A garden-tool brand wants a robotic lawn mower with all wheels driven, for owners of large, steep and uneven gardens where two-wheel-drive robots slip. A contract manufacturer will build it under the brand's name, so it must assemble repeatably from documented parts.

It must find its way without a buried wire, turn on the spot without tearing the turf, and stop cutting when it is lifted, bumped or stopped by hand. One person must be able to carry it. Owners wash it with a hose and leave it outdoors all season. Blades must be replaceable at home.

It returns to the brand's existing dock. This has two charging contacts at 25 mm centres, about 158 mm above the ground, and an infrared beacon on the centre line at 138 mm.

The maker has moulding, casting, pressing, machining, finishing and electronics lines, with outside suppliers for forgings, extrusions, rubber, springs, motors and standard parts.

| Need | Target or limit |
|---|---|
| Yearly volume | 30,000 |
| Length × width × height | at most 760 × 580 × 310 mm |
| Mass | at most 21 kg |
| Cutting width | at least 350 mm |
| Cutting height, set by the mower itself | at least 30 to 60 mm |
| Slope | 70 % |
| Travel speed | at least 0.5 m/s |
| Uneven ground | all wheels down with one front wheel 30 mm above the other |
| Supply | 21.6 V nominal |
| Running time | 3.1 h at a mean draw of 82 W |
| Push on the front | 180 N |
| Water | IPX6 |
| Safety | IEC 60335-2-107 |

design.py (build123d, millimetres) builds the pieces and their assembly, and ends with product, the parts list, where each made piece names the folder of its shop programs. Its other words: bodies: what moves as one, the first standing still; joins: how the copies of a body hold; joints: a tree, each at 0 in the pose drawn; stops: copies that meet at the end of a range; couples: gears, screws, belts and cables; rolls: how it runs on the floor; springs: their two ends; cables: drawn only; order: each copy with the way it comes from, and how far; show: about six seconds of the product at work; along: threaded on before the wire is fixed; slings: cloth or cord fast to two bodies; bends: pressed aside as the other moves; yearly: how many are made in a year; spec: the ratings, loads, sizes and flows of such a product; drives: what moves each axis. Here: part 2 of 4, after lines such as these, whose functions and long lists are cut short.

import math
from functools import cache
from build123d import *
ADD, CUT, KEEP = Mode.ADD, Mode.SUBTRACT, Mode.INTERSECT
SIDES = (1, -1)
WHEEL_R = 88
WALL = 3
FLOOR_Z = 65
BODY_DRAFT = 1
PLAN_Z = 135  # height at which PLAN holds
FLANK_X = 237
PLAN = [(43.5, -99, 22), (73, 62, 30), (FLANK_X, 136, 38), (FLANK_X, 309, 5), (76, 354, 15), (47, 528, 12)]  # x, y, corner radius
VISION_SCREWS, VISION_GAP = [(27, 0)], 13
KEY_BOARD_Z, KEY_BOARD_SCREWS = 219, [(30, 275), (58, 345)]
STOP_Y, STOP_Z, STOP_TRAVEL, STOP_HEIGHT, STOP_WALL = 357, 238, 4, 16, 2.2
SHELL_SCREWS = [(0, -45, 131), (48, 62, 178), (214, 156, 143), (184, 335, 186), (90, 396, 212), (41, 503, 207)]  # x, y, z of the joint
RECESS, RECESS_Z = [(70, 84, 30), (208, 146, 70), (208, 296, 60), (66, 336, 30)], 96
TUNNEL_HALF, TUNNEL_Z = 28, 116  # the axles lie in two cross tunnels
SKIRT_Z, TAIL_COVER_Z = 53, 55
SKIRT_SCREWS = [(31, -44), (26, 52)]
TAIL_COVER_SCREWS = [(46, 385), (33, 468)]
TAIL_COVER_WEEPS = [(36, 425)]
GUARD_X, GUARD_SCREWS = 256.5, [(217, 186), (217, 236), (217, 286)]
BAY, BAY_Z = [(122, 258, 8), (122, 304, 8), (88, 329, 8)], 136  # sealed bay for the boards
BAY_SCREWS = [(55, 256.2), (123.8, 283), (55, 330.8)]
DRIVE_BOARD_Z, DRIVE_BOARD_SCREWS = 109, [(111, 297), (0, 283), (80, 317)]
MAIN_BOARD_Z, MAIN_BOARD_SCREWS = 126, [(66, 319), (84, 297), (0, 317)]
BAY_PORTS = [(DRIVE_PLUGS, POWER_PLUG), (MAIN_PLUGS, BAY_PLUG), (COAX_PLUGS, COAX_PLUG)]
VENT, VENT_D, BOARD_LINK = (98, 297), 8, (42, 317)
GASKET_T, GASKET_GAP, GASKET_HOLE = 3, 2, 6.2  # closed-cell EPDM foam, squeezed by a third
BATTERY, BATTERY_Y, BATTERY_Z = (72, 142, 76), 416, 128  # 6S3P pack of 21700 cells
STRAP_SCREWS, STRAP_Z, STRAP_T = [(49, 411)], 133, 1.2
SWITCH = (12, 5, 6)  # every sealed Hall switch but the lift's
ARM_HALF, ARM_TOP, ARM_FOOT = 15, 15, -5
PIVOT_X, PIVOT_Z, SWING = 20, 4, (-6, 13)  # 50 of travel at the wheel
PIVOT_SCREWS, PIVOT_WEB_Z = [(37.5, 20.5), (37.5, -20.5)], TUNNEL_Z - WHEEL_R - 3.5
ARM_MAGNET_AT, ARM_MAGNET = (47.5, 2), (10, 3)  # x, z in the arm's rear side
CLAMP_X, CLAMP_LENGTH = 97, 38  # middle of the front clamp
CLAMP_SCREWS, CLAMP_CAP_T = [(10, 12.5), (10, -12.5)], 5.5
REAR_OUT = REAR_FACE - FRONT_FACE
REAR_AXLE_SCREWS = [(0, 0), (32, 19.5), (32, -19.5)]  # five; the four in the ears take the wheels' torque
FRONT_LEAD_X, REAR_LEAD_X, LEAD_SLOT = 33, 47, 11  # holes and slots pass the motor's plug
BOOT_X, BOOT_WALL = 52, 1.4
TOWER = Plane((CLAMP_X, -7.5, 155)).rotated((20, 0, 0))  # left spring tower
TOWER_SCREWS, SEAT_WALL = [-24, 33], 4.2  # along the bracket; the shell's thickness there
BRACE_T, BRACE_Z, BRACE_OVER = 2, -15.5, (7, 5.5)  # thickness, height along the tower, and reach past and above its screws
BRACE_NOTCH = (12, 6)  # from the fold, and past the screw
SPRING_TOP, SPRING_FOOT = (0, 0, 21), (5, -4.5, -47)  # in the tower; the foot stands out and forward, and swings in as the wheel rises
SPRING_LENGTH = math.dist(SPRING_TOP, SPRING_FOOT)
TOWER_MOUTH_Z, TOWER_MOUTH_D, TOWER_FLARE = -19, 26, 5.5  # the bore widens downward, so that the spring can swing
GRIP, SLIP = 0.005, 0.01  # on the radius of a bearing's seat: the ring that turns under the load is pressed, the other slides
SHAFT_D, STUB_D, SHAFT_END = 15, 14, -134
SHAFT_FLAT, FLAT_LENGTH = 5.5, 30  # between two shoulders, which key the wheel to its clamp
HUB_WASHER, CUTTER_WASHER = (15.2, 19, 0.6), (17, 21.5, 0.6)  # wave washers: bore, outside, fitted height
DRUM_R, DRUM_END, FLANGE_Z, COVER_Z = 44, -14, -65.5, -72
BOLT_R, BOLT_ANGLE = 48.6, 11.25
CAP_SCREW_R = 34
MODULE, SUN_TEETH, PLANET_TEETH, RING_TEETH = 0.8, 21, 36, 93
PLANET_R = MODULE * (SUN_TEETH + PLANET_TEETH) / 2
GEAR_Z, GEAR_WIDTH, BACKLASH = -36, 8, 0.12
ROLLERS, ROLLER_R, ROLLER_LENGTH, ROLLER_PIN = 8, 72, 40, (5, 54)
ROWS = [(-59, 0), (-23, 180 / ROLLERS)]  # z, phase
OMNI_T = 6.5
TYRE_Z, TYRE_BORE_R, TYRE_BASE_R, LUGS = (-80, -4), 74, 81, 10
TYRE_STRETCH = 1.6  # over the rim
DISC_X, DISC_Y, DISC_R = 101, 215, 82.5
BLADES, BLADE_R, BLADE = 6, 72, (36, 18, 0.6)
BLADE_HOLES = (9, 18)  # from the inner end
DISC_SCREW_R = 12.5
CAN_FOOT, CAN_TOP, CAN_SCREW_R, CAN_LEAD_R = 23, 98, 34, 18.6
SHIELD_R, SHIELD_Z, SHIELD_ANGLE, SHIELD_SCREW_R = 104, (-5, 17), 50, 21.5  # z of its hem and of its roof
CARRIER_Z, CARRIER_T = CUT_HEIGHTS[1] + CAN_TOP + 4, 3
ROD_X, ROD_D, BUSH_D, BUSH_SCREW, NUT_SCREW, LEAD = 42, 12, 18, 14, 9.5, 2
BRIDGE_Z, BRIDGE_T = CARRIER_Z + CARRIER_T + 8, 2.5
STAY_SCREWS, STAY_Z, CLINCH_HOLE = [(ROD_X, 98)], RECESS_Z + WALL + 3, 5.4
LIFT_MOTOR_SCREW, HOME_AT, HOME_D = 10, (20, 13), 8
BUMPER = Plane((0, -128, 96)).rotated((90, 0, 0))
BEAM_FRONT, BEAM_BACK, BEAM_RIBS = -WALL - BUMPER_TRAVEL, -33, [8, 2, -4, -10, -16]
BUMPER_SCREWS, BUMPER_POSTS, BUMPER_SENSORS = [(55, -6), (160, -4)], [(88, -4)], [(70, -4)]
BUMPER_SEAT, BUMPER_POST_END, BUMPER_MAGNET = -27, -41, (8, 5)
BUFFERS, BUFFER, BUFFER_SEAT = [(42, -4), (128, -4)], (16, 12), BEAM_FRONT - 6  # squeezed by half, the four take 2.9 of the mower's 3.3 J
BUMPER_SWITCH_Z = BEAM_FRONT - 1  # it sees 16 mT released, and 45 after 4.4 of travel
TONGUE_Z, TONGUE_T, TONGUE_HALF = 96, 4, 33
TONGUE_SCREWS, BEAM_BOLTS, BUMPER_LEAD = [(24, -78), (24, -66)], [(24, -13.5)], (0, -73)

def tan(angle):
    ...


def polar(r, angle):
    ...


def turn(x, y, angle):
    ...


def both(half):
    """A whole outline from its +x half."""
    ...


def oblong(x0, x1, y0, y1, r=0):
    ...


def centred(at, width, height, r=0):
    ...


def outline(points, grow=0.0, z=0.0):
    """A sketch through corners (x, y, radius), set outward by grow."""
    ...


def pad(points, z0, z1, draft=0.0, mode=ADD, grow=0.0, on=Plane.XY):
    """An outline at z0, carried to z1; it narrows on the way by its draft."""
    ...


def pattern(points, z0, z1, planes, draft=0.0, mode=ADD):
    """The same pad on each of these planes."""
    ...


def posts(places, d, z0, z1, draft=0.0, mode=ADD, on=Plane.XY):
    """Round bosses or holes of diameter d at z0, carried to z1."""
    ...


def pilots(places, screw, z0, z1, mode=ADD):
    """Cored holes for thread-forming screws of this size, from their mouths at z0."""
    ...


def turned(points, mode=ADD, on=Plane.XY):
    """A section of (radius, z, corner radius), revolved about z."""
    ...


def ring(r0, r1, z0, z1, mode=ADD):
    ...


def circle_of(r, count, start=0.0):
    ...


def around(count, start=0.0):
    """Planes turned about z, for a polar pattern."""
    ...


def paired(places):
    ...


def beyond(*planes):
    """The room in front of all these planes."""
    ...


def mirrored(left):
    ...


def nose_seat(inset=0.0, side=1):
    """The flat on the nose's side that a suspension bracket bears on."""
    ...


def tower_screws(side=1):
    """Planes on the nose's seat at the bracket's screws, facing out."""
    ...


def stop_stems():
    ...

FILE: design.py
def make_service_plug():
    with BuildPart() as plug:
        pad(centred((0, 0), 27, 26, 3), 0, 2, 10)
        pad(centred((0, 0), 20.6, 20.6, 2.3), 0, -5, 1)
        pad(centred((0, 0), 16, 16, 1), -5, 0, 2, CUT)
    return plug.part


def make_infrared_window():
    with BuildPart() as window:
        pad(centred((0, 0), 47, 17, 3), 0, 1.6, 10)
        pad(centred((0, 0), 39.8, 10.8, 1.9), 0, -1, 2)
    return window.part


def tray(points, inset, depth_z, draft):
    """An undercover as a full body, or the room inside it."""
    with BuildPart() as body:
        pad(both(points), FLOOR_Z, depth_z + inset, draft, grow=(FLOOR_Z - PLAN_Z) * tan(BODY_DRAFT) - 0.6 - inset)
    return body.part


def cover_wells(places, floor):
    with BuildPart() as wells:
        posts(paired(places), 10, floor, FLOOR_Z - WALL, 1)
        posts(paired(places), 4.6, FLOOR_Z - WALL, FLOOR_Z)
    return wells.part


def screw_wells(places, floor):
    """Bosses with a well for the screw's head, in the undercover that is being built."""
    posts(paired(places), 14.5, floor + 1, FLOOR_Z, 1)
    add(cover_wells(places, floor), mode=CUT)


def skirt_body(inset=0.0):
    with BuildPart() as body:
        add(tray([(51.5, -61, 8), *PLAN[1:4], (80, 353, 10)], inset, SKIRT_Z, 14))
        pad(both(RECESS), FLOOR_Z, SKIRT_Z - 1, -3, CUT, inset)
    return body.part


def comb():
    with BuildPart() as slots:
        for x, _ in paired([(104 + 13 * k, 0) for k in range(8)]):
            y = PLAN[1][1] + (abs(x) - PLAN[1][0]) * (PLAN[2][1] - PLAN[1][1]) / (PLAN[2][0] - PLAN[1][0])
            pad(oblong(x - 3.8, x + 3.8, y - 8, y + 42), SKIRT_Z - 1, FLOOR_Z - 4, 8)
    return slots.part


def make_skirt():
    with BuildPart() as skirt:
        add(skirt_body())
        add(skirt_body(2.5), mode=CUT)
        screw_wells(SKIRT_SCREWS, SKIRT_Z)
        posts(paired(GUARD_SCREWS), 9.4, SKIRT_Z + 1, FLOOR_Z, 1)
        posts(paired(GUARD_SCREWS), 4.6, SKIRT_Z, FLOOR_Z, -0.5, CUT)
        posts(paired([(x, y) for x, y, _ in SHELL_SCREWS[:3]]), 9, SKIRT_Z, SKIRT_Z + 2.5, mode=CUT)  # a driver's way to the shell's screws
        add(comb(), mode=CUT)
    return skirt.part


def make_tail_cover():
    plan, floor = [(75.5, 355, 6), (55.5, 478, 8)], TAIL_COVER_Z
    with BuildPart() as cover:
        add(tray(plan, 0, floor, 14))
        add(tray(plan, 2.5, floor, 14), mode=CUT)
        for x in (-18, 0, 18):  # stiffening grooves
            pad(oblong(x - 6.5, x + 6.5, 368, 462, 5), floor + 2, floor + 4.5, 20)
            pad(oblong(x - 4.5, x + 4.5, 370, 460, 3.5), floor, floor + 2, 20, CUT)
        screw_wells(TAIL_COVER_SCREWS, floor)
        posts(paired(TAIL_COVER_WEEPS), 4, floor, floor + 2.5, -3, CUT)
    return cover.part


@cache
def make_left_guard():
    wall, foot = 2.4, SKIRT_Z - WALL
    rail = [(229, 68, 4), (GUARD_X, 118, 70), (GUARD_X - 2, 348, 4), (FLANK_X + 1, 348, 4), (FLANK_X + 1, 122, 52), (215, 76, 4)]
    side = [(67.5, 30), (80, 85, 5), (109, 86, 5), (118, 68, 6), (301, 68, 6), (309, 86, 5), (334, 86, 5), (355, 30)]  # y, z
    with BuildPart() as pockets:
        pad(rail, foot, 90, 6, grow=-wall)
        pad(side, 200, 270, mode=KEEP, grow=-wall, on=Plane.YZ)
        for y in range(96, 330, 25):
            pad(oblong(200, 270, y - 0.8, y + 0.8), foot, 95, -0.5, CUT)
    with BuildPart() as guard:
        pad(rail, foot, 95, 6)
        pad(side, 200, 270, mode=KEEP, on=Plane.YZ)
        back = [f for f in guard.faces() if abs(f.normal_at().X) < 1e-3 and f.normal_at().Z > 0.2]
        fillet([e for f in back for e in f.edges() if abs((e % 0.5).X) < 0.9], 2.5)
        pad([(223, 63, 4), (228.5, 74), (218, 75), (214, 67, 3)], foot, foot + WALL, 5)
        pad([(212, 172, 6), (FLANK_X + 2.5, 150), (FLANK_X + 2.5, 312), (212, 298, 6)], foot, SKIRT_Z, 5)
        add(pockets.part, mode=CUT)
        posts(GUARD_SCREWS, 4.6, foot, SKIRT_Z, mode=CUT)
    return guard.part


def make_right_guard():
    return mirrored(make_left_guard())


# ---------------------------------------------------------------- Bumper

def bumper_body(inset=0.0):
    rows = ((0, 206, -24, 25), (26.5 - inset, 186 + inset * 0.5, -18, 14.5))  # z, half width, bottom, top
    with BuildPart() as body:
        loft([outline(oblong(-x, x, y0, y1, 7), -inset * 1.1, z) for z, x, y0, y1 in rows], ruled=True)
        fillet(body.edges().group_by(Axis.Z)[-1], 6 - inset)
    return body.part


def bumper_notch():
    with BuildPart() as notch:
        loft([outline(oblong(-x, x, 8, 40), 0, z) for z, x in ((-1, 125), (11, 115))], ruled=True)
    return notch.part


def make_bumper_face():
    with BuildPart() as face:
        add(bumper_body())
        add(bumper_body(2.5), mode=CUT)
        add(bumper_notch(), mode=CUT)
        posts(paired(BUMPER_SCREWS), 7.2, 3, 25, -0.7)
        pilots(paired(BUMPER_SCREWS), 3.5, 3, 23.5, mode=CUT)
    return face.part


def make_bumper_back():
    end, (magnet_d, magnet_t) = BUMPER_POST_END, BUMPER_MAGNET
    with BuildPart() as back:
        pad(oblong(-208, 208, -26, 27, 8), 0, -WALL, 2)
        # Ribbed ridge that fills the face's notch
        for inset, z0, mode in ((0, 0, ADD), (2.2, -WALL, CUT)):
            loft([outline(oblong(-x, x, low, top), -inset, z) for z, x, low, top in ((z0, 123, 8.5, 22.5), (10.6 - inset, 114, 8.9, 19))], ruled=True, mode=mode)
        for k in range(-7, 8):
            pad(oblong(16 * k - 0.9, 16 * k + 0.9, 20.8, 26), 0, 3, 3)
        pad(oblong(-120, 120, 25.2, 26.9), 0, 3.2, 3)
        posts(paired(BUMPER_SCREWS), 13, 0, 3, 3)
        posts(paired(BUMPER_SCREWS), 8, -WALL, 0.2, 2, CUT)
        posts(paired(BUMPER_SCREWS), 3.9, 0, 3, mode=CUT)
        posts(paired(BUMPER_SENSORS), magnet_d + 5, 0, magnet_t - 1, 3)
        posts(paired(BUMPER_SENSORS), magnet_d + 0.1, -WALL, magnet_t - WALL, mode=CUT)
        posts(paired(BUMPER_POSTS), 11, -WALL, end, 0.6)
        posts(paired(BUMPER_POSTS), 5.4, 0, end + 14, 0.6, CUT)
        pilots(paired(BUMPER_POSTS), 4.2, end, end + 14, mode=CUT)
    return back.part


BOLT_SEAT = BEAM_BACK + 5


def make_bumper_beam():
    front, web, back, half = BEAM_FRONT, BEAM_FRONT - WALL, BEAM_BACK, 213
    with BuildPart() as ribs:
        for y in BEAM_RIBS:
            pad(oblong(1 - half, half - 1, y - 1.3, y + 1.3), web, back, 0.6)
        for x, _ in paired([(0, 0), (108, 0), (160, 0), (190, 0)]):
            pad(oblong(x - 1, x + 1, BEAM_RIBS[-1], BEAM_RIBS[0]), web, back + 1, 0.8)
        for places, foot, low, high in ((BUMPER_POSTS, BUMPER_SEAT - WALL, 4, 0), (BUFFERS, BUFFER_SEAT - 2.6, 4, 0), (BEAM_BOLTS, back, 3, 2)):  # tie the bosses to the ribs
            for x, _ in paired(places):
                pad(oblong(x - 6, x + 6, BEAM_RIBS[low], BEAM_RIBS[high]), web, foot, 0.6)
        pad(both([(half - 1, -front), (half - 2, -back, 12)]), -30, 30, mode=KEEP, on=Plane.XZ.rotated((0, 180, 0)))
        pad(oblong(-50, 50, BEAM_RIBS[1] + 2, 12), back, back + 6, 3, CUT)  # room for the chin
    with BuildPart() as beam:
        pad(oblong(-half, half, -17.5, 9.5, 2), front, web, 1)
        add(ribs.part)
        posts(paired(BUMPER_POSTS), 20.4, web, BUMPER_SEAT - WALL, 1)
        posts(paired(BUMPER_POSTS), 16, BUMPER_SEAT - WALL, BUMPER_POST_END, 1)
        posts(paired(BUMPER_POSTS), 15.4, front, BUMPER_SEAT, 1, CUT)
        posts(paired(BUMPER_POSTS), 11.15, BUMPER_SEAT, BUMPER_POST_END, 0.6, CUT)
        posts(paired(BEAM_BOLTS), 16, front, back, 0.8)
        posts(paired(BEAM_BOLTS), 11, front, BOLT_SEAT, 0.8, CUT)
        posts(paired(BEAM_BOLTS), 5.5, BOLT_SEAT, back, 1, CUT)
        posts(paired(BUFFERS), BUFFER[0] + 5, web, BUFFER_SEAT - 2.6, 1)
        posts(paired(BUFFERS), BUFFER[0] + 0.3, front, BUFFER_SEAT, 1, CUT)
        for at in paired(BUMPER_SENSORS):
            pad(centred(at, SWITCH[0] + 0.3, SWITCH[1] + 0.3), BUMPER_SWITCH_Z, back, -0.6, CUT)
    return beam.part


TONGUE_Y, TONGUE_END, TONGUE_FOOT, TONGUE_LEAD_D = BUMPER.origin.Y - BEAM_BACK, -57, 74, 12


def make_bumper_tongue():
    t, y, z = TONGUE_T, TONGUE_Y, TONGUE_Z
    with BuildPart() as tongue:
        pad([(TONGUE_END, z), (y, z, 2 * t), (y, TONGUE_FOOT), (y + t, TONGUE_FOOT), (y + t, z - t, t), (TONGUE_END, z - t)], -TONGUE_HALF, TONGUE_HALF, on=Plane.YZ)
        posts(paired(TONGUE_SCREWS), 4.6, z, z - t, mode=CUT)
        posts([BUMPER_LEAD], TONGUE_LEAD_D, z, z - t, mode=CUT)
        posts(paired(BEAM_BOLTS), 5, BEAM_BACK + 1, BEAM_BACK - t - 1, mode=CUT, on=BUMPER)
    return tongue.part


# ---------------------------------------------------------------- Electronics bay and battery

def bay_ports(z0, z1, draft=0.0):
    """The headers' ways through the piece that is being built."""
    for places, size in BAY_PORTS:
        for at in places:
            pad(centred(at, *size), z0, z1, -draft, CUT, 0.3)


def make_bay_lid():
    top = GASKET_GAP + WALL
    with BuildPart() as rib:  # keeps the rim flat between its screws
        pad(both(BAY), top, top + 5, 1, grow=-1.4)
        pad(both(BAY), top, top + 5, -1, CUT, -3.6)
    with BuildPart() as lid:
        pad(both(BAY), GASKET_GAP, top, 2, grow=2.5)
        add(rib.part)
        posts(paired(BAY_SCREWS), 13, GASKET_GAP, top, 2)
        posts(paired(BAY_SCREWS), 6, GASKET_GAP, 0, 2)
        pad(oblong(-119.5, 119.5, 278, 280), top, top + 7, 1)
        posts(paired(BAY_SCREWS), 3.9, 0, top, mode=CUT)
        posts([VENT], VENT_D, GASKET_GAP, top, mode=CUT)
        bay_ports(GASKET_GAP, top, 1)
    return lid.part


GASKET_HOLES = [(paired(BAY_SCREWS), GASKET_HOLE), ([VENT], VENT_D + 6)]


def make_bay_gasket():
    with BuildPart() as gasket:
        pad(both(BAY), 0, GASKET_T, grow=2)
        posts(paired(BAY_SCREWS), 14, 0, GASKET_T)
        for places, d in GASKET_HOLES:
            posts(places, d, 0, GASKET_T, mode=CUT)
        bay_ports(0, GASKET_T)
    return gasket.part


STRAP_TOP, STRAP_LEG_X, STRAP_END, STRAP_HALF, STRAP_PLATE = BATTERY_Z + BATTERY[2] + 2, BATTERY[0] / 2 + 0.2, 56, 9, (33, 30)


def make_battery_strap():
    """Holds the pack down; its top is the satellite antenna's ground plane."""
    t, x, top = STRAP_T, STRAP_LEG_X, STRAP_TOP
    outer = [(STRAP_END, STRAP_Z), (STRAP_END, STRAP_Z + t), (x + t, STRAP_Z + t, t), (x + t, top + t, 2 * t)]
    inner = [(x, top, t), (x, STRAP_Z, 2 * t)]
    with BuildPart() as strap:
        pad([*outer, *((-a, *b) for a, *b in reversed(outer)), *((-a, *b) for a, *b in reversed(inner)), *inner], -STRAP_HALF, STRAP_HALF, on=Plane.XZ)
        pad(oblong(-STRAP_PLATE[0], STRAP_PLATE[0], -STRAP_PLATE[1], STRAP_PLATE[1], 4), top, top + t)
        posts(paired([(STRAP_SCREWS[0][0], 0)]), 4.6, STRAP_Z, STRAP_Z + t, mode=CUT)
    return strap.part


FOAM, FOAM_T = oblong(-30, 30, -25, 25, 4), 3


def make_battery_pad():
    with BuildPart() as foam:
        pad(FOAM, 0, FOAM_T)
    return foam.part


def board(points, screws, *openings):
    with BuildPart() as pcb:
        pad(points, 0, 1.6)
        for places, d in ((screws, 3.2), *openings):
            posts(places, d, 0, 1.6, mode=CUT)
    return pcb.part


DRIVE_BOARD = both([(115.5, 263, 2), (115.5, 302, 2), (86, 324.5, 2)])
MAIN_BOARD = oblong(-90, 90, 278, 323.5, 2)
KEY_BOARD = both([(40, 269, 2), (64, 296, 2), (64, 352, 2), (35, 356, 2), (35, 372, 2)])
VISION_BOARD = both([(33, -11, 2), (51, -6, 2), (51, 7, 2), (30, 13, 2)])


def make_drive_board():
    return board(DRIVE_BOARD, paired(DRIVE_BOARD_SCREWS), (paired(MAIN_BOARD_SCREWS), 7))


def make_main_board():
    return board(MAIN_BOARD, paired(MAIN_BOARD_SCREWS))


def make_keypad_board():
    return board(KEY_BOARD, paired(KEY_BOARD_SCREWS), (stop_stems(), 13))


def make_vision_board():
    return board(VISION_BOARD, paired(VISION_SCREWS))


# ---------------------------------------------------------------- Axles and suspension

def clamp_screws(middle):
    return [(middle + s * x, y) for x, y in CLAMP_SCREWS for s in SIDES]


def channel(x0, x1):
    """An axle's outer section, in the piece that is being built."""
    pad([(-ARM_HALF, ARM_FOOT), (ARM_HALF, ARM_FOOT), (ARM_HALF - 0.4, 9, 2), (9.5, ARM_TOP, 2), (-9.5, ARM_TOP, 2), (0.4 - ARM_HALF, 9, 2)], x0, x1, on=Plane.YZ)


CLAMP_BOSS_Z = 9


def shaft_groove(middle):
    reach, r = CLAMP_LENGTH / 2 + 4, STUB_D / 2 + 0.03  # leaves room for the paint
    with BuildPart() as groove:
        pad([(-r - 0.3, ARM_FOOT), (r + 0.3, ARM_FOOT), (r, 0), (r, r, r - 0.01), (-r, r, r - 0.01), (-r, 0)], middle - reach, middle + reach, on=Plane.YZ)
    return groove.part


def shaft_clamp(middle):
    """The seat of a motor's stub shaft, in the piece that is being built."""
    half = CLAMP_LENGTH / 2
    inner, outer = (middle + math.copysign(1, middle) * reach for reach in (1 - half, half + 1))
    for s in SIDES:
        pad([(s * 16, 0.5), (s * 16, 16), (s * 3.5, 16)], inner, outer, mode=CUT, on=Plane.YZ)
    pad(oblong(middle - half, middle + half, -17.5, 17.5, 2), ARM_FOOT, 0, 2)
    posts(clamp_screws(middle), 9.4, 0, CLAMP_BOSS_Z, 3)
    posts(clamp_screws(middle), 3, ARM_FOOT, CLAMP_BOSS_Z, 1, CUT)
    add(shaft_groove(middle), mode=CUT)


def spring_plane(side=1):
    """On the spring's axis at its lower seat, facing up to the tower."""
    foot, top = (Vector(side * p.X, p.Y, p.Z) for p in map(TOWER.from_local_coords, (SPRING_FOOT, SPRING_TOP)))
    return Plane(foot, x_dir=Vector(0, 1, 0).cross(top - foot), z_dir=top - foot)


PEG_DEPTH = 6


def arm_spring_plane():
    seat = spring_plane()
    return Plane(seat.origin - Vector(0, 0, WHEEL_R), x_dir=seat.x_dir, z_dir=seat.z_dir).offset(-3)

@cache
def arm_casting():
    end, seat = CLAMP_X + CLAMP_LENGTH / 2, arm_spring_plane()
    post_at = (seat.origin.X, seat.origin.Y + 0.8)
    with BuildPart() as post:
        posts([post_at], 12, ARM_FOOT, 26, 1.5)
        add(beyond(seat), mode=CUT)
    with BuildPart() as arm:
        channel(2.5, end)
        pad(oblong(2.5, end, -20, 20), ARM_FOOT, 20, 1.5, KEEP)
        shaft_clamp(CLAMP_X)
        add(post.part)
        add(shaft_groove(CLAMP_X), mode=CUT)
        posts([post_at], 3.4, 21, 13, 2, CUT)
        pad(oblong(7, CLAMP_X - CLAMP_LENGTH / 2 - 1, -10.4, 10.4, 2), ARM_FOOT, ARM_TOP - 3.5, 3, CUT)
        pad(centred((ARM_MAGNET_AT[0], 9.8), 12, 4.4, 1.5), ARM_FOOT, ARM_TOP - 3.5, -2)  # behind the magnet
        pad(oblong(FRONT_LEAD_X - 6, FRONT_LEAD_X + 13, -LEAD_SLOT / 2, LEAD_SLOT / 2, 4), ARM_TOP - 4, ARM_TOP, 3, CUT)
    return arm.part


ARM_MAGNET_SEAT = Plane((ARM_MAGNET_AT[0], ARM_HALF - 0.2, ARM_MAGNET_AT[1]), z_dir=(0, 1, 0))
ARM_MAGNET_HOLE = ARM_MAGNET[0] + 0.1


@cache
def make_left_arm():
    r, depth = ARM_MAGNET_HOLE / 2, ARM_MAGNET[1]
    with BuildPart() as arm:
        add(arm_casting())
        posts([(PIVOT_X, PIVOT_Z)], 8, -20, 20, mode=CUT, on=Plane.XZ)
        posts(clamp_screws(CLAMP_X), 4, ARM_FOOT, 20, mode=CUT)
        turned([(0, 1), (2.5, 1), (2.5, -PEG_DEPTH), (0, -PEG_DEPTH - 2.5 * tan(31))], CUT, arm_spring_plane())
        turned([(0, 1), (r, 1), (r, -depth), (0, -depth - r * tan(31))], CUT, ARM_MAGNET_SEAT)
    return arm.part


def make_right_arm():
    return mirrored(make_left_arm())


def rear_axle_casting():
    middle = CLAMP_X + REAR_OUT
    end = middle + CLAMP_LENGTH / 2
    with BuildPart() as axle:
        channel(-end, end)
        pad(oblong(-end, end, -20, 20), ARM_FOOT, 20, 1.5, KEEP)
        for x, y in paired(REAR_AXLE_SCREWS[1:]):  # ears, hollow from below for the screws' heads
            pad(oblong(x - 7.4, x + 7.4, 0, y + math.copysign(7.3, y), 3), ARM_FOOT, ARM_TOP, 1.5)
            pad(centred((x, y), 9.6, 9.6, 3), ARM_FOOT, ARM_TOP - 3.5, 1.5, CUT)
        for s in SIDES:
            shaft_clamp(s * middle)
            pad(oblong(s * (REAR_LEAD_X - 6), s * (REAR_LEAD_X + 12), -LEAD_SLOT / 2, LEAD_SLOT / 2, 4), ARM_TOP - 4, ARM_TOP, 3, CUT)
        pad(oblong(CLAMP_LENGTH + 1 - end, end - CLAMP_LENGTH - 1, -10.4, 10.4, 2), ARM_FOOT, ARM_TOP - 3.5, 3, CUT)
        posts(paired(REAR_AXLE_SCREWS), 4.6, ARM_TOP, ARM_TOP - 4, -3, CUT)
    return axle.part


def make_rear_axle():
    with BuildPart() as axle:
        add(rear_axle_casting())
        posts(paired(clamp_screws(CLAMP_X + REAR_OUT)), 4, ARM_FOOT, 20, mode=CUT)
    return axle.part


def shoulder_room(side):
    with BuildPart() as room:
        pad(oblong(side * (FLAT_LENGTH / 2 - 0.2), side * (CLAMP_LENGTH / 2 + 1), -5.2, 5.2), 0, SHAFT_FLAT - STUB_D / 2 - 0.3, 3)
    return room.part


def make_clamp_cap():
    """Bears on the shaft's flat between its shoulders, and stands clear of the axle."""
    half, t = CLAMP_LENGTH / 2, CLAMP_CAP_T
    with BuildPart() as cap:
        pad(oblong(-half, half, -17.5, 17.5, 3), 0, -t, 4)
        pad(oblong(1 - half, half - 1, -8.4, 8.4, 2), -t, -t - 2.5, 30)
        add([shoulder_room(s) for s in SIDES], mode=CUT)
        posts(clamp_screws(0), 4.5, 0, -t, -3, CUT)
        posts([(0, 0), *circle_of(4.5, 4, 45)], 2.6, -t - 0.5, -t - 2.5, -4, CUT)
    return cap.part


LEAD_PORT = (FRONT_LEAD_X, 0)


def pivot_block_casting():
    web = PIVOT_WEB_Z + 3.5
    with BuildPart() as block:
        pad(both([(42.8, -25.5, 3), (42.8, -14.5, 1), (51, -14.5, 3), (51, 14.5, 3), (42.8, 14.5, 1), (42.8, 25.5, 3)]), web, PIVOT_WEB_Z, 3)
        for s in SIDES:
            pad(oblong(-33, 33, s * 16, s * 22.5, 1), PIVOT_WEB_Z, PIVOT_Z - 8, 1.5)
        posts(paired(PIVOT_SCREWS), 3.9, web, PIVOT_WEB_Z, -3, CUT)
        posts(paired([LEAD_PORT]), 17.6, web, PIVOT_WEB_Z, -3, CUT)
    return block.part


def make_pivot_block():
    with BuildPart() as block:
        add(pivot_block_casting())
        posts(paired([(PIVOT_X, PIVOT_Z)]), 6, -30, 30, mode=CUT, on=Plane.XZ)
    return block.part


def make_stop_pad():
    """Rubber under the pivot block: each arm's back meets it at one end of the swing, and its heel at the other."""
    with BuildPart() as rubber:
        pad(oblong(-50, 50, -13, 13, 3), PIVOT_WEB_Z, ARM_TOP - 1, 2)
        for s in SIDES:
            for angle, reach in zip(SWING, ((0, PIVOT_X), (PIVOT_X, 60))):
                back = Plane((s * PIVOT_X, 0, PIVOT_Z), z_dir=(s * tan(angle), 0, -1)).offset(PIVOT_Z - ARM_TOP)
                add(beyond(back, Plane((s * reach[0], 0, 0), z_dir=(s, 0, 0)), Plane((s * reach[1], 0, 0), z_dir=(-s, 0, 0))), mode=CUT)
            pad(oblong(s * 12, s * 24, -14, 14), PIVOT_WEB_Z - 1.5, ARM_TOP - 1, -10, CUT)
        posts(paired([LEAD_PORT]), 17.6, PIVOT_WEB_Z, PIVOT_WEB_Z + 3.5, 3)  # collars that guard the motor leads
        for end in (ARM_TOP - 1, PIVOT_WEB_Z + 3.5):
            posts(paired([LEAD_PORT]), 14, PIVOT_WEB_Z, end, -2, CUT)
    return rubber.part


def boot_body(inset=0.0):
    """Stepped bellows along z, from the tunnel's mouth to a neck that hugs the axle."""
    low, high = FLOOR_Z - WHEEL_R, TUNNEL_Z - WHEEL_R
    mouth = (TUNNEL_HALF, TUNNEL_HALF - (high - low) * tan(2), low, high)
    neck = (ARM_HALF + BOOT_WALL, ARM_HALF + BOOT_WALL, ARM_FOOT - BOOT_WALL, ARM_TOP + BOOT_WALL)
    with BuildPart() as body:
        for k, end in enumerate((10, 14.5, 19, 24.5)):
            a, b, y0, y1 = (m + (n - m) * k / 3 for m, n in zip(mouth, neck))
            pad([(-a, y0, 4), (a, y0, 4), (b, y1, 4), (-b, y1, 4)], 0, end - (inset if k < 3 else 0), grow=-inset)
    return body.part


def make_axle_boot():
    with BuildPart() as boot:
        add(boot_body())
        add(boot_body(BOOT_WALL), mode=CUT)
    return boot.part


TOWER_THREAD = 8.5


def tower_local(plane):
    return Plane(TOWER.to_local_coords(plane.origin), z_dir=TOWER.to_local_coords(TOWER.origin + plane.z_dir))


@cache
def bracket_casting():
    deck = [(-62, -55), (13, -12, 10), (16, 8, 10), (-45, 68)]
    window = [(-37.5, -24, 2.5), (-21, -12, 2), (-21, 20, 2), (-29.5, 34, 2)]
    seat = tower_local(nose_seat())
    with BuildPart() as rim:  # the bead along the nose
        pad(deck, 0, 1.3, 10)
        add(beyond(seat.offset(2.2)), mode=CUT)
    with BuildPart() as bore:  # its roof is square to the spring
        posts([(0, 0)], TOWER_MOUTH_D, TOWER_MOUTH_Z, SPRING_TOP[2] + 2, TOWER_FLARE)
        add(beyond(tower_local(spring_plane().offset(SPRING_LENGTH))), mode=CUT)
    with BuildPart() as bracket:
        pad(deck, 0, -9, 4)
        pad([(-18, -24, 2), (4, -12, 2), (8, 9, 2), (-19, 35, 2)], -9, -3.5, 4, CUT)
        for y0, y1 in ((-47, -15), (53, 14)):  # edge beads
            pad([(-51 + (y0 > 0) * 17, y0 - math.copysign(1, y0)), (2, y1), (1, y1 - math.copysign(2, y0)), (-52 + (y0 > 0) * 17, y0 - math.copysign(3.2, y0))], 0, 1.3, 10)
        pad(window, 0, 1.3, 10, grow=2)
        pad([(-22, -13), (-13, -9.5), (-13.6, -7.7), (-22.6, -11.2)], 0, 1.3, 10)
        add(rim.part)
        turned([(0, 24), (14.6, 24, 3), (15.6, 2, 1.2), (18, 2, 1), (18.2, 0), (17.9, -6, 1), (15.5, -6), (14.8, TOWER_MOUTH_Z, 1), (0, TOWER_MOUTH_Z)])
        pad(oblong(-8.5, 8.5, -12, 12, 5.5), 23, 39, 9)
        fillet(bracket.edges().group_by(Axis.Z)[-1], 2.5)
        add(bore.part, mode=CUT)
        pad(oblong(-5, 5, -6, 6, 4), SPRING_TOP[2] - 1, 35.5, 8, CUT)
        pad(window, 1.5, -9, -3, CUT)
        add(beyond(seat), mode=KEEP)
        add(beyond(seat).mirror(Plane.XY), mode=KEEP)  # draft above the parting
    return bracket.part


@cache
def make_left_bracket():
    with BuildPart() as bracket:
        add(bracket_casting())
        for on in tower_screws():
            tapped(4, -1, TOWER_THREAD + 1, tower_local(on))
    return bracket.part


def make_right_bracket():
    return mirrored(make_left_bracket())


BRACE = Plane((0, *list(TOWER.from_local_coords((0, 0, BRACE_Z)))[1:]), x_dir=(1, 0, 0), z_dir=TOWER.z_dir)


def brace_fold():
    """The brace's left fold: a plane across it at its outer corner, with x outward and y up; its angle; and its screws, along that plane's z and up the flange."""
    seats = [BRACE.to_local_coords(on.offset(-SEAT_WALL).origin) for on in tower_screws()]
    normal = BRACE.to_local_coords(BRACE.origin + nose_seat().z_dir)
    out, angle = Vector(normal.X, normal.Y).normalized(), 90 + math.degrees(math.asin(normal.Z))
    across = Plane(out * (normal.dot(seats[0]) / normal.dot(out)), x_dir=out, z_dir=out.cross(Vector(0, 0, 1)))
    return across, angle, sorted((across.to_local_coords(p).Z, p.Z / math.sin(math.radians(angle))) for p in seats)


def make_strut_brace():
    """Ties the two brackets together inside the nose, so that their springs don't bend the shell"""
    (across, angle, screws), t, (past, above) = brace_fold(), BRACE_T, BRACE_OVER
    tip, inward = Vector(polar(screws[0][1] + above, angle)), Vector(polar(t, angle + 90))
    section = [(-80, 0), (0, 0, 2 * t), list(tip)[:2], list(tip + inward)[:2], (-t * tan(angle / 2), t, t), (-80, t)]
    with BuildPart() as brace:
        pad(section, screws[0][0] - past, screws[1][0] + past, on=across)
        for along, up in screws:
            posts([(0, 0)], 4.5, -1, t + 1, mode=CUT, on=Plane(across.from_local_coords((*polar(up, angle), along)), z_dir=across.from_local_coords(inward) - across.origin))
        for end, (along, _) in zip(SIDES, screws):  # notches for the driver
            pad(oblong(-90, -BRACE_NOTCH[0], -1, t + 1), along + end * BRACE_NOTCH[1], along - end * 2 * past, mode=CUT, on=across)
        split(bisect_by=Plane.YZ, keep=Keep.TOP)
        mirror(about=Plane.YZ)
    return brace.part


def make_spring_seat():
    with BuildPart() as seat:
        turned([(0, -8), (2.1, -8), (2.4, -7.4), (2.4, -3), (8.9, -3), (9.1, 0), (6.1, 0), (5.7, 5), (3.7, 5), (3.5, 0), (0, 0)])
    return seat.part


SPRINGS = {"Suspension spring": (2.2, 17, 15, 78, SPRING_LENGTH),  # wire, outside, coils, free and fitted length; 45 N holds the arm level
           "Bumper spring": (1.3, 14, 5, 27, -WALL - BUMPER_SEAT),
           "Stop spring": (0.8, 12, 5, 25, STOP_TRAVEL + STOP_HEIGHT - STOP_WALL)}


def coil(name):
    wire, outside, _, _, length = SPRINGS[name]
    with BuildPart() as spring:
        ring(outside / 2 - wire, outside / 2, 0, length)
    return spring.part


def make_suspension_spring():
    return coil("Suspension spring")


def make_bumper_spring():
    return coil("Bumper spring")


def make_stop_spring():
    return coil("Stop spring")


# ---------------------------------------------------------------- Hub motor

def gear_points(teeth, tip, root, thicker, steps):
    """The flanks of an involute gear of 20 degrees, with a tooth on +x."""
    pitch = MODULE * teeth / 2
    base = pitch * math.cos(math.radians(20))
    involute = lambda r: math.degrees(math.tan(a := math.acos(min(base / r, 1))) - a)
    half = lambda r: 90 / teeth + math.degrees(thicker / 2 / pitch) + involute(pitch) - involute(r)
    low = max(base, pitch - root)
    radii = [low + (pitch + tip - low) * k / steps for k in range(steps + 1)]
    flanks = []
    for k in range(teeth):
        flanks += [[polar(r, 360 * k / teeth + way * half(r)) for r in radii[::-way]] for way in (-1, 1)]
    return flanks, pitch - root


def gear_outline(teeth):
    flanks, root = gear_points(teeth, MODULE, 1.25 * MODULE, -BACKLASH, 2)
    edges = []
    for k, (flank, after) in enumerate(zip(flanks, flanks[1:] + flanks[:1])):
        way = [Vector(flank[-1]), Vector(after[0])]
        if k % 2 and way[0].length > root + 0.02:
            way[1:1] = [p.normalized() * root for p in way]
        edges += [Edge.make_three_point_arc(*flank), *(Edge.make_line(a, b) for a, b in zip(way, way[1:]))]
    return Face(Wire(edges))


def ring_gear_points():
    """With so many teeth the flanks are straight to a few hundredths"""
    return [p for flank in gear_points(RING_TEETH, 1.25 * MODULE, 0.9 * MODULE, BACKLASH, 1)[0] for p in flank]


SUN_SPIGOT = (14.04, 4.5)  # knurled
SUN_BORE = 10.8
RING_D, RING_PRESS = 81, 0.09  # knurled


def make_sun_gear():
    with BuildPart() as sun:
        extrude(gear_outline(SUN_TEETH), GEAR_WIDTH + 1, dir=(0, 0, 1))
        turned([(0, 0), (SUN_SPIGOT[0] / 2, 0), (SUN_SPIGOT[0] / 2, 0.3 - SUN_SPIGOT[1]), (SUN_SPIGOT[0] / 2 - 0.3, -SUN_SPIGOT[1]), (0, -SUN_SPIGOT[1])])
        posts([(0, 0)], SUN_BORE, -10, 20, mode=CUT)
    return sun.part


def make_planet_gear():
    tip = MODULE * (PLANET_TEETH / 2 + 1)
    with BuildPart() as planet:
        extrude(gear_outline(PLANET_TEETH), GEAR_WIDTH, dir=(0, 0, 1))
        for z, way in ((0, 1), (GEAR_WIDTH, -1)):
            turned([(5.3, z), (10.9, z), (10.7, z + way * 2.5), (5.5, z + way * 2.5)], CUT)
        turned([(tip - 1.4, GEAR_WIDTH), (tip + 1, GEAR_WIDTH), (tip + 1, GEAR_WIDTH - 1.6)], CUT)  # leads the ring's teeth in
        posts([(0, 0)], 5.2, 0, GEAR_WIDTH, mode=CUT)
    return planet.part


def make_ring_gear():
    r, width = (RING_D + RING_PRESS) / 2, GEAR_WIDTH + 1
    with BuildPart() as gear:
        turned([(0, 0), (r, 0), (r, width - 0.5), (r - 0.5, width), (0, width)])
        pad(ring_gear_points(), 0, width, mode=CUT)
    return gear.part


PLANET_CARRIER = (GEAR_Z + GEAR_WIDTH + 0.6, 4, 28)  # z, thickness, radius
CARRIER_BORE, CARRIER_FLAT = 9.94, 4.1


def make_planet_carrier():
    _, t, r = PLANET_CARRIER
    with BuildPart() as carrier:
        posts([(0, 0)], 2 * r, 0, t)
        posts([(0, 0)], CARRIER_BORE, 0, t, mode=CUT)
        pad(oblong(-5, 5, -6, -CARRIER_FLAT), 0, t)
        posts(circle_of(PLANET_R, 3), 5, 0, t, mode=CUT)
    return carrier.part


PIN_D, PIN_LENGTH = 5.04, GEAR_WIDTH + 0.8 + PLANET_CARRIER[1]
PLANET_PIN = [(0, -1.5), (3.7, -1.5), (4, -1.2), (4, 0), (PIN_D / 2, 0), (PIN_D / 2, PIN_LENGTH - 0.5), (2.2, PIN_LENGTH), (0, PIN_LENGTH)]


def make_planet_pin():
    with BuildPart() as pin:
        turned(PLANET_PIN)
    return pin.part


# Diameter, and z where it begins: seats of the drum's bearing, the rotor's, the stator and the cover's bearing and seal; two collars; the stub
SHAFT_STEPS = [(8 - 2 * SLIP, -15), (10 - 2 * SLIP, -22), (12, -54), (SHAFT_D, -56), (18, -68), (SHAFT_D - 2 * SLIP, HUB_WASHER[2] - 76), (STUB_D, -95)]
LEAD_BORE, LEAD_Z, CROSS_HOLE = 7, -71.5, 6
FLAT_Z = SHAFT_END + (CLAMP_LENGTH - FLAT_LENGTH) / 2


def shaft_section():
    """From the outer end to the stub's. The seal's lip passes clear of the flat, and a cone leads it onto its track."""
    ends = [z for _, z in SHAFT_STEPS[1:]]
    section = [(0, SHAFT_STEPS[0][1])]
    for (d, z0), z1 in zip(SHAFT_STEPS, ends):
        section += [(d / 2 - 0.4, z0), (d / 2, z0 - 0.4)] if d / 2 > section[-1][0] else [(d / 2, z0)]
        section += [(d / 2, z1 if z1 > ends[-1] else z1 + 2)]
    return [*section, (STUB_D / 2, ends[-1]), (STUB_D / 2, SHAFT_END + 0.5), (STUB_D / 2 - 0.5, SHAFT_END)]


def make_wheel_shaft():
    r = LEAD_BORE / 2
    with BuildPart() as shaft:
        turned([*shaft_section(), (r, SHAFT_END), (r, LEAD_Z + 3), (0, LEAD_Z + 3 + r * tan(31))])
        pad(oblong(-9, 9, -9, -SHAFT_FLAT), FLAT_Z, FLAT_Z + FLAT_LENGTH, mode=CUT)
        pad(oblong(-9, 9, -9, -CARRIER_FLAT), PLANET_CARRIER[0], SHAFT_STEPS[1][1] + 1, mode=CUT)
        posts([(0, LEAD_Z)], CROSS_HOLE, 0, 10, mode=CUT, on=Plane.XZ)
    return shaft.part


DRUM_BORE = [(41, COVER_Z), (41, GEAR_Z - 2), (RING_D / 2, GEAR_Z - 1.5), (RING_D / 2, GEAR_Z + GEAR_WIDTH + 0.5), (38.6, GEAR_Z + GEAR_WIDTH + 0.5)]
DRUM_SEAT = [(11.4, -22), (11 - GRIP, -21.6), (11 - GRIP, -15), (8.5, -15)]  # bearing 608


CAP_THREAD = 5.5


def drum_casting(machined=False):
    """With stock in the bore and the bearing seat until it is machined."""
    bore = DRUM_BORE if machined else [(40.5, COVER_Z), (39.7, DRUM_BORE[-1][1]), DRUM_BORE[-1]]
    seat = DRUM_SEAT if machined else [(10.6, -22), (10.2, -15), (8.5, -15)]
    with BuildPart() as drum:
        turned([(0, -10.5), (13.6, -10.5, 1), (13.9, DRUM_END), (DRUM_R - 0.9, DRUM_END, 1.5), (DRUM_R, FLANGE_Z), (52.4, FLANGE_Z), (52.7, COVER_Z),
                *bore, (38.2, -17, 1.5), (14.8, -17, 1), (14.4, -22), *seat, (8.3, -13.3), (0, -13.3)])
        posts(circle_of(CAP_SCREW_R + 0.8, 6), 9.6, -17, -23.5, 4)
    return drum.part


def make_hub_drum():
    with BuildPart() as drum:
        add(drum_casting(True))
        posts(circle_of(BOLT_R, 8, BOLT_ANGLE), 4, COVER_Z, FLANGE_Z, mode=CUT)
        for x, y in circle_of(CAP_SCREW_R, 6):
            tapped(3, DRUM_END, -CAP_THREAD, Plane((x, y, 0)))
    return drum.part


def tapped(d, z, depth, on=Plane.XY):
    """A blind tapped hole from z, with the drill's run-on and point."""
    pitch, way = {3: 0.5, 4: 0.7}[d], math.copysign(1, depth)
    core, end = (d - pitch) / 2, z + depth + way * 2 * pitch
    turned([(0, z), (d / 2, z), (d / 2, z + depth), (core, z + depth), (core, end), (0, end + way * core * tan(31))], CUT, on)


COVER_SEAT = [(16.4, -76), (16 - GRIP, -76.4), (16 - GRIP, -85), (12.4, -85), (12, -85.4), (12, -90.5), (9, -90.5)]  # bearing 6002, seal 15 x 24 x 5
COVER_SPIGOT = [(40.4, COVER_Z + 3), (40.95, COVER_Z + 2.5), (40.95, COVER_Z)]


def cover_casting(machined=False):
    seat = COVER_SEAT if machined else [(15.6, -76), (15.1, -85), (11.6, -85), (11.3, -90.5), (9, -90.5)]
    spigot = COVER_SPIGOT if machined else [(41.3, COVER_Z + 3), (41.5, COVER_Z)]
    groove = [(41.7, COVER_Z), (41.8, COVER_Z - 1.15), (43.7, COVER_Z - 1.15), (43.8, COVER_Z)]  # O-ring 84 x 1.5
    with BuildPart() as ribs:
        pattern(oblong(20, 42, -1.3, 1.3), -78.5, -88, around(16, BOLT_ANGLE), 3)
        turned([(18, -87.5), (22, -87.5), (43, -78), (45, -78), (45, -90), (18, -90)], CUT)
    with BuildPart() as cover:
        turned([(38.6, COVER_Z + 3), *spigot, *groove, (52.7, COVER_Z), (52.5, COVER_Z - 3.5), (44, COVER_Z - 3.5), (43, -78.5), (22, -82), (20.5, -92.5, 1.5), (8.8, -92.5),
                *seat[::-1], (19.5, -76), (19.8, -79), (38.2, -76)])
        add(ribs.part)
        posts(circle_of(BOLT_R, 4, BOLT_ANGLE + 45), 4.4, COVER_Z, COVER_Z - 3.5, -3, CUT)
    return cover.part


def make_hub_cover():
    with BuildPart() as cover:
        add(cover_casting(True))
    return cover.part


# ---------------------------------------------------------------- Wheels

WHEEL_BORE_R = DRUM_R + 0.25


def roller_plane(angle, z=0.0):
    return Plane((*polar(ROLLER_R, angle), z), x_dir=(*polar(1, angle), 0), z_dir=(*polar(1, angle + 90), 0))


def pin_grooves():
    d, reach = ROLLER_PIN[0], ROLLER_PIN[1] / 2 + 0.2
    with BuildPart() as grooves:
        for k in range(ROLLERS):
            posts([(0, 0)], d, -reach, reach, on=roller_plane(k * 360 / ROLLERS))
    return grooves.part


def make_omni_half():
    """One side of a row: its arms reach between the rollers and trap their pins."""
    end, step, web = ROLLER_LENGTH / 2 + 0.6, 360 / ROLLERS, 4.2
    corners = [(84, -end, 0), (56.3, -end, 4.2), (54.2, 0, 0), (56.3, end, 4.2), (84, end, 0)]
    star = [(*turn(u, v, k * step), r) for k in range(ROLLERS) for u, v, r in corners]
    with BuildPart() as field:  # sunk, inside a rib that follows the edge
        pad(star, web, OMNI_T, -3, grow=-1.6)
        turned([(0, web), (68.5, web), (72, OMNI_T), (0, OMNI_T)], KEEP)
    with BuildPart() as half:
        pad(star, 0, OMNI_T, 1)
        turned([(WHEEL_BORE_R, 0), (82.2, 0), (82, OMNI_T, 6), (72, OMNI_T, 3), (68.5, web + 1.3), (WHEEL_BORE_R + 0.1, web + 1.3)], KEEP)
        add(field.part, mode=CUT)
        bolts = circle_of(BOLT_R, 2 * ROLLERS, BOLT_ANGLE)
        posts(bolts, 7.6, web, OMNI_T, 3)
        posts(bolts, 4.3, 0, OMNI_T, -0.5, CUT)
        add(pin_grooves(), mode=CUT)
    return half.part


def make_omni_spacer():
    half, bolts = (ROWS[1][0] - ROWS[0][0]) / 2 - OMNI_T, circle_of(BOLT_R, 8, BOLT_ANGLE)
    with BuildPart() as spacer:
        turned([(WHEEL_BORE_R, 0), (WHEEL_BORE_R + 0.2, half), (46.8, half), (47, 0), (46.8, -half), (WHEEL_BORE_R + 0.2, -half)])
        for s in SIDES:
            posts(bolts, 8, 0, s * half, 0.7)
            posts(bolts, 4.3, 0, s * half, -0.5, CUT)
    return spacer.part


@cache
def make_roller_core():
    half = ROLLER_LENGTH / 2 + 0.3
    with BuildPart() as core:
        turned([(0, -half), (5.6, -half), (5.9, 0), (5.6, half), (0, half)])
        for s in SIDES:  # keys in the rubber
            pad(oblong(-7.6, 7.6, -1, 1), 0, s * 15, 0.6)
        for s in SIDES:
            posts([(0, 0)], ROLLER_PIN[0] + 0.25, 0, s * half, -0.55, CUT)
    return core.part


def roller_form():
    """The barrel, whose back follows the wheel's circle, with six grooves and the bars that cross them."""
    half = ROLLER_LENGTH / 2
    back = lambda z: math.sqrt(WHEEL_R ** 2 - z * z) - ROLLER_R
    grooves = [(k - 2.5) * 5.3 for k in range(6)]
    section = [(0, -half), (back(half), -half, 3.4)]
    for z in grooves:
        section += [(back(z - 1.1), z - 1.1), (back(z) - 1.9, z - 0.8), (back(z) - 1.9, z + 0.8), (back(z + 1.1), z + 1.1)]
    with BuildPart() as roller:
        turned([*section, (back(half), half, 3.4), (0, half)])
        bar = [(s * (back(z) - 0.6), z * s) for s in SIDES for z in (-15, -5, 5, 15)]
        for on in (Plane.XZ, Plane.YZ):
            pad(bar, -0.8, 0.8, on=on)
    return roller.part


def make_roller():
    with BuildPart() as roller:
        add(roller_form())
        posts([(0, 0)], 8, -30, 30, mode=CUT)
        add(make_roller_core(), mode=CUT)
    return roller.part


def make_wheel_dish():
    face = DRUM_END + WALL
    with BuildPart() as dish:
        turned([(14.2, DRUM_END), (45.6, DRUM_END, 2), (58, -4), (63.6, -4), (63.4, -0.8, 1), (62.1, -0.8), (62, -2), (59, -2), (58.9, -0.8), (56.8, -0.8, 2), (44.6, face), (14.3, face)])
        posts(circle_of(CAP_SCREW_R, 6), 3.4, DRUM_END, face, mode=CUT)
    return dish.part


def make_trim_ring():
    with BuildPart() as trim:
        turned([(59.1, -2), (61.9, -2), (61.8, 0, 0.8), (59.2, 0, 0.8)])
    return trim.part


CAP_SEAT_Z = DRUM_END + WALL + 2.5


def make_hub_cap():
    foot, screws = DRUM_END + WALL, circle_of(CAP_SCREW_R, 6)
    outside = [(0, 1), (26, 1, 6), (40, -4, 1), (40.3, -6), (43.8, -6.4, 0.8), (44, foot)]
    with BuildPart() as wells:
        posts(screws, 10.6, foot, 2, -1)
        turned([(0, 0), (25.8, 0, 5), (39.3, -4.8), (39.5, -7), (43, -7.4), (43, foot), (0, foot)], KEEP)
    with BuildPart() as cap:
        turned([*outside, (42, foot), (41.8, -8.3), (38.6, -7.9), (38.3, -5.5), (25.7, -1, 4), (0, -1)])
        add(wells.part)
        posts(screws, 7, CAP_SEAT_Z, 2, -2, CUT)
        posts(screws, 3.4, foot, CAP_SEAT_Z, mode=CUT)
    return cap.part


RIM_WEB = FLANGE_Z + WALL


def tyre_bore(z):
    return TYRE_BORE_R - abs(z - FLANGE_Z) * tan(0.6)


def make_rear_rim():
    z0, z1 = TYRE_Z[0], TYRE_Z[1] - 4.5
    with BuildPart() as rim:
        turned([(WHEEL_BORE_R, FLANGE_Z), (70.6, FLANGE_Z), (71, z0), (tyre_bore(z0), z0), (TYRE_BORE_R, FLANGE_Z), (tyre_bore(z1), z1), (71.3, z1), (70.7, RIM_WEB), (WHEEL_BORE_R, RIM_WEB)])
        pattern(oblong(54, 71.5, -1.2, 1.2), RIM_WEB, -22, around(LUGS), 0.6)
        pattern(oblong(66, 78, -5.2, 5.2), z1, z1 - 6, around(LUGS, 180 / LUGS), 2, CUT)  # notches for the tyre's keys
        posts(circle_of(BOLT_R, 4, BOLT_ANGLE), 4.4, FLANGE_Z, RIM_WEB, mode=CUT)
    return rim.part


def make_rear_tyre():
    (z0, z1), base = TYRE_Z, TYRE_BASE_R
    middle, inner, step = (z0 + z1) / 2, z1 - 4.5, 360 / LUGS
    with BuildPart() as lugs:
        for phase, edge, over in ((0, z1, -7), (step / 2, z0, 7)):
            pattern([(78, -4.6), (WHEEL_R + 1, -2.4), (WHEEL_R + 1, 2.4), (78, 4.6)], middle + over, edge, around(LUGS, phase))
        turned([(70, z0), (base - 2, z0), (WHEEL_R, z0 + 7, 6), (WHEEL_R, z1 - 9, 9), (base - 3, z1), (70, z1)], KEEP)
    with BuildPart() as ribs:
        for phase, edge, start in ((0, z1, 15), (step / 2, z0, -15)):
            planes = [on for k in range(1, 7) for on in around(LUGS, phase + step * (0.1 + 0.8 * k / 7))]
            pattern([(76, -1.9), (base + 3, -1.1), (base + 3, 1.1), (76, 1.9)], middle + start, edge, planes)
        ring(76, base + 3, middle - 15, middle + 15)
        turned([(70, z0), (base - 3, z0), (base + 2, z0 + 6), (base + 2, z1 - 9, 14), (base - 5.5, z1), (70, z1)], KEEP)
    with BuildPart() as tyre:
        turned([(TYRE_BORE_R - TYRE_STRETCH, z0), (base - 2.5, z0), (base, z0 + 7, 10), (base, z1 - 10, 16), (base - 7, z1), (59, z1), (53.5, inner), (tyre_bore(inner) - TYRE_STRETCH, inner), (TYRE_BORE_R - TYRE_STRETCH, FLANGE_Z)])
        add(lugs.part)
        add(ribs.part)
        pattern(oblong(69, 75, -5, 5), inner, inner - 5.5, around(LUGS, step / 2), 2)
    return tyre.part


# ---------------------------------------------------------------- Cutters and lift

DISC_WEB = (5, 7.5)
BLADE_BOSS_Z = BLADE[2] + 0.3
INSERT_HOLE = 5.6  # for a heat-set insert M4, 6.3 over its knurl


def disc_relief(inset=0.0):
    """The star of six hollow spokes under a disc."""
    corners = [(DISC_R - 3.5, -7.5, 2), (DISC_R - 3.5, 7.5, 2), (*polar(36, 180 / BLADES), 12)]
    star = [(*turn(u, v, (k + 0.5) * 360 / BLADES), r) for k in range(BLADES) for u, v, r in corners]
    with BuildPart() as relief:
        pad(star, DISC_WEB[0] + inset, 2 + inset, 40, grow=-inset * 0.4)
        posts([(0, 0)], 37 + inset * 0.8, DISC_WEB[0] + inset, 2 + inset, -40, CUT)
    return relief.part


def make_disc():
    low, high = DISC_WEB
    with BuildPart() as disc:
        turned([(6.1, low), (DISC_R - 0.5, low, 1.5), (DISC_R, 13), (DISC_R - 2.3, 13), (DISC_R - 2.6, high), (6.1, high)])
        add(disc_relief())
        add(disc_relief(high - low), mode=CUT)
        posts(circle_of(BLADE_R, BLADES), 11.5, low, BLADE_BOSS_Z, 4)
        posts(circle_of(BLADE_R, BLADES), 11, high, high + 1.5, 4)
        posts(circle_of(BLADE_R, BLADES), INSERT_HOLE, BLADE_BOSS_Z, high + 1.5, mode=CUT)
        posts(circle_of(DISC_SCREW_R, 3), 4.4, low, high, mode=CUT)
    return disc.part


BLADE_BEVEL = 15


def make_blade():
    """About its pivot; both long sides cut."""
    length, width, t = BLADE
    run = t / tan(BLADE_BEVEL)
    with BuildPart() as blade:
        pad([(-width / 2, 0), (width / 2, 0), (width / 2 - run, t), (run - width / 2, t)], -BLADE_HOLES[0], length - BLADE_HOLES[0], on=Plane.YZ)
        posts([(x - BLADE_HOLES[0], 0) for x in BLADE_HOLES], 6.2, 0, t, mode=CUT)
    return blade.part


HUB_STEPS = [(12, DISC_WEB[0] - 1), (34, DISC_WEB[1]), (20, 13.5), (20, 22)]  # diameter, z
HUB_SET_Z, CUTTER_FLAT = 18, 3.3


def make_disc_hub():
    (pilot, z0), (flange, z1), (boss, z2), (_, z3) = HUB_STEPS
    with BuildPart() as hub:
        turned([(4, z0), (pilot / 2 - 0.4, z0), (pilot / 2, z0 + 0.4), (pilot / 2, z1), (flange / 2, z1), (flange / 2, z2), (boss / 2, z2), (boss / 2, z3 - 0.5), (boss / 2 - 0.5, z3), (4, z3)])
        posts(circle_of(DISC_SCREW_R, 3), 4, z1, z2, mode=CUT)
        posts([(0, HUB_SET_Z)], 4, 0, boss, mode=CUT, on=Plane.XZ)
    return hub.part


CUTTER_SHAFT = (HUB_STEPS[0][1], 37, CAN_TOP - 7, CAN_TOP)  # z of its end, its two shoulders and its top
CUTTER_SEAT = (8.005, 7)  # diameter (k5) and width, for the inner ring of a bearing 608


def make_cutter_shaft():
    z0, z1, z2, z3 = CUTTER_SHAFT
    seat, width = CUTTER_SEAT
    with BuildPart() as shaft:
        turned([(0, z0), (3.6, z0), (4, z0 + 0.4), (4, z1 - width), (seat / 2, z1 - width), (seat / 2, z1), (5, z1), (5, z2), (seat / 2, z2), (seat / 2, z3 - 0.4), (3.6, z3), (0, z3)])
        pad(oblong(-5, 5, -5, -CUTTER_FLAT), HUB_SET_Z - 3, HUB_SET_Z + 3, mode=CUT)
    return shaft.part


CAN_BORE = [(24.4, CAN_TOP), (24.03, CAN_TOP - 0.4), (24.03, 50), (22.6, 50)]  # the stator of 48 is bonded in
CAN_SEAT = [(11.4, 37), (11 + SLIP, 36.6), (11 + SLIP, 30), (8.4, 30), (8, 29.6), (8, 24.8), (5.5, 24.8)]  # bearing 608, seal 8 x 16 x 5
SHIELD_SCREWS, SHIELD_THREAD = circle_of(SHIELD_SCREW_R, 4, 45), 6.5


def can_flange(z0, z1):
    posts([(0, 0)], 61, z0, z1, 2)
    pad(oblong(-38.8, 38.8, -4.8, 4.8, 4.7), z0, z1, 2, on=around(4, 45)[0])
    pad(oblong(-38.8, 38.8, -4.8, 4.8, 4.7), z0, z1, 2, on=around(4, 45)[1])


def can_casting(machined=False):
    bore = CAN_BORE if machined else [(23.7, CAN_TOP), (23.2, 50), CAN_BORE[-1]]
    seat = CAN_SEAT if machined else [(10.6, 37), (10.2, 30), (7.6, 30), (7.3, 24.8), CAN_SEAT[-1]]
    with BuildPart() as can:
        can_flange(CAN_TOP, CAN_TOP - 6)
        turned([(0, CAN_FOOT), (26.1, CAN_FOOT, 2), (27.2, CAN_TOP), (0, CAN_TOP)])
        turned([(0, CAN_TOP), *bore, (22, 26, 1.5), (14.8, 26, 1), (14.2, 37), *seat, (5.4, CAN_FOOT), (0, CAN_FOOT)], CUT)
        posts(SHIELD_SCREWS, 7.4, 25, 33.5, 3)
    return can.part


def make_cutter_can():
    with BuildPart() as can:
        add(can_casting(True))
        posts(circle_of(CAN_SCREW_R, 4, 45), 4, CAN_TOP - 6, CAN_TOP, mode=CUT)
        for x, y in SHIELD_SCREWS:
            tapped(3, CAN_FOOT, SHIELD_THREAD, Plane((x, y, 0)))
    return can.part


SHIELD_T, SHIELD_BOSS_R = 2.4, 28.4
SHIELD_SECTOR = [(-8, 0), polar(SHIELD_R + 6, -SHIELD_ANGLE), (2 * SHIELD_R, 0), polar(SHIELD_R + 6, SHIELD_ANGLE)]

def make_blade_shield():
    """Rises and sinks with its disc, and its hem keeps toes from the blades at every height. It is the motor's heat sink too"""
    (hem, roof), r, t, boss = SHIELD_Z, SHIELD_R, SHIELD_T, SHIELD_BOSS_R
    with BuildPart() as ribs:
        pattern(oblong(boss - 2, r - 3, -1, 1), roof + t, CAN_FOOT, [Plane.XY.rotated((0, 0, SHIELD_ANGLE * k / 3.5)) for k in range(-3, 4)], 4)
    with BuildPart() as shield:
        turned([(0, roof), (r - t - 0.3, roof, 1), (r - t + 0.2, hem), (r, hem), (r - 0.5, roof + t, 3), (0, roof + t)])
        pad(SHIELD_SECTOR, hem, CAN_FOOT, 1, KEEP)
        add(ribs.part)
        posts([(0, 0)], 2 * boss, roof, CAN_FOOT, 4)
        turned([(0, roof), (boss - t, roof), (boss - t - 0.3, CAN_FOOT - t, 0.5), (17.6, CAN_FOOT - t), (17.5, CAN_FOOT), (0, CAN_FOOT)], CUT)
        posts(SHIELD_SCREWS, 3.3, CAN_FOOT, CAN_FOOT - t, -3, CUT)
    return shield.part


LID_SEAT = [(11.4, -7), (11 + SLIP, -6.6), (11 + SLIP, CUTTER_WASHER[2]), (8.3, CUTTER_WASHER[2])]  # bearing 608 and its wave washer
LID_SPIGOT = [(23.5, -3), (24, -2.5), (24, 0)]


def can_lid_casting(machined=False):
    seat = LID_SEAT if machined else [(10.6, -7), (10.2, LID_SEAT[-1][1]), LID_SEAT[-1]]
    spigot = LID_SPIGOT if machined else [(24.3, -3), (24.5, 0)]
    with BuildPart() as lid:
        can_flange(0, 4)
        turned([*spigot, (21, 0), (21.2, -3)])
        turned([(0, 0), (14.4, 0), (14, -7), (0, -7)])
        turned([(0, -7), *seat, (8.2, 1.5), (0, 1.5)], CUT)
        turned([(25.7, 0), (25.8, 1.15), (27.7, 1.15), (27.8, 0)], CUT)  # O-ring 52 x 1.5
        posts(circle_of(CAN_SCREW_R, 4, 45), 4.4, 0, 4, -3, CUT)
        posts([(0, CAN_LEAD_R)], 7.8, -3, 4, -3, CUT)
    return lid.part


def make_can_lid():
    with BuildPart() as lid:
        add(can_lid_casting(True))
    return lid.part


# The notches at its back let the motors come in with their leads
CARRIER_PLAN = both([(58, -17, 10), (68, -32, 6), (DISC_X + 32, -32, 8), (DISC_X + 32, 32, 8), (DISC_X + 8, 32, 2), (DISC_X + 8, 10, 7), (DISC_X - 8, 10, 7), (DISC_X - 8, 32, 2)])
CARRIER_HOLES = [(paired([(DISC_X + x, y) for x, y in circle_of(CAN_SCREW_R, 4, 45)]), 4.5), (paired([(DISC_X, -10)]), 24), ([(0, 0)], 9), (paired([(ROD_X, 0)]), BUSH_D + 0.2)]
BUSH_TAPS, NUT_TAPS = paired([(ROD_X + s * BUSH_SCREW, 0) for s in SIDES]), [(0, s * NUT_SCREW) for s in SIDES]
CARRIER_TAPS = [*BUSH_TAPS, *NUT_TAPS, HOME_AT]


def make_lift_carrier():
    with BuildPart() as carrier:
        pad(CARRIER_PLAN, 0, CARRIER_T)
        for places, d in [*CARRIER_HOLES, (CARRIER_TAPS, 3)]:
            posts(places, d, 0, CARRIER_T, mode=CUT)
    return carrier.part


BRIDGE_HOLES = [(paired([(ROD_X, 0)]), 4.5), ([(0, 0)], 8.4), (paired([(LIFT_MOTOR_SCREW, 0)]), 3.4), ([HOME_AT], HOME_D)]
STAY_DROP, STAY_HOLES = BRIDGE_Z - STAY_Z, [(x, y - DISC_Y) for x, y in paired(STAY_SCREWS)]
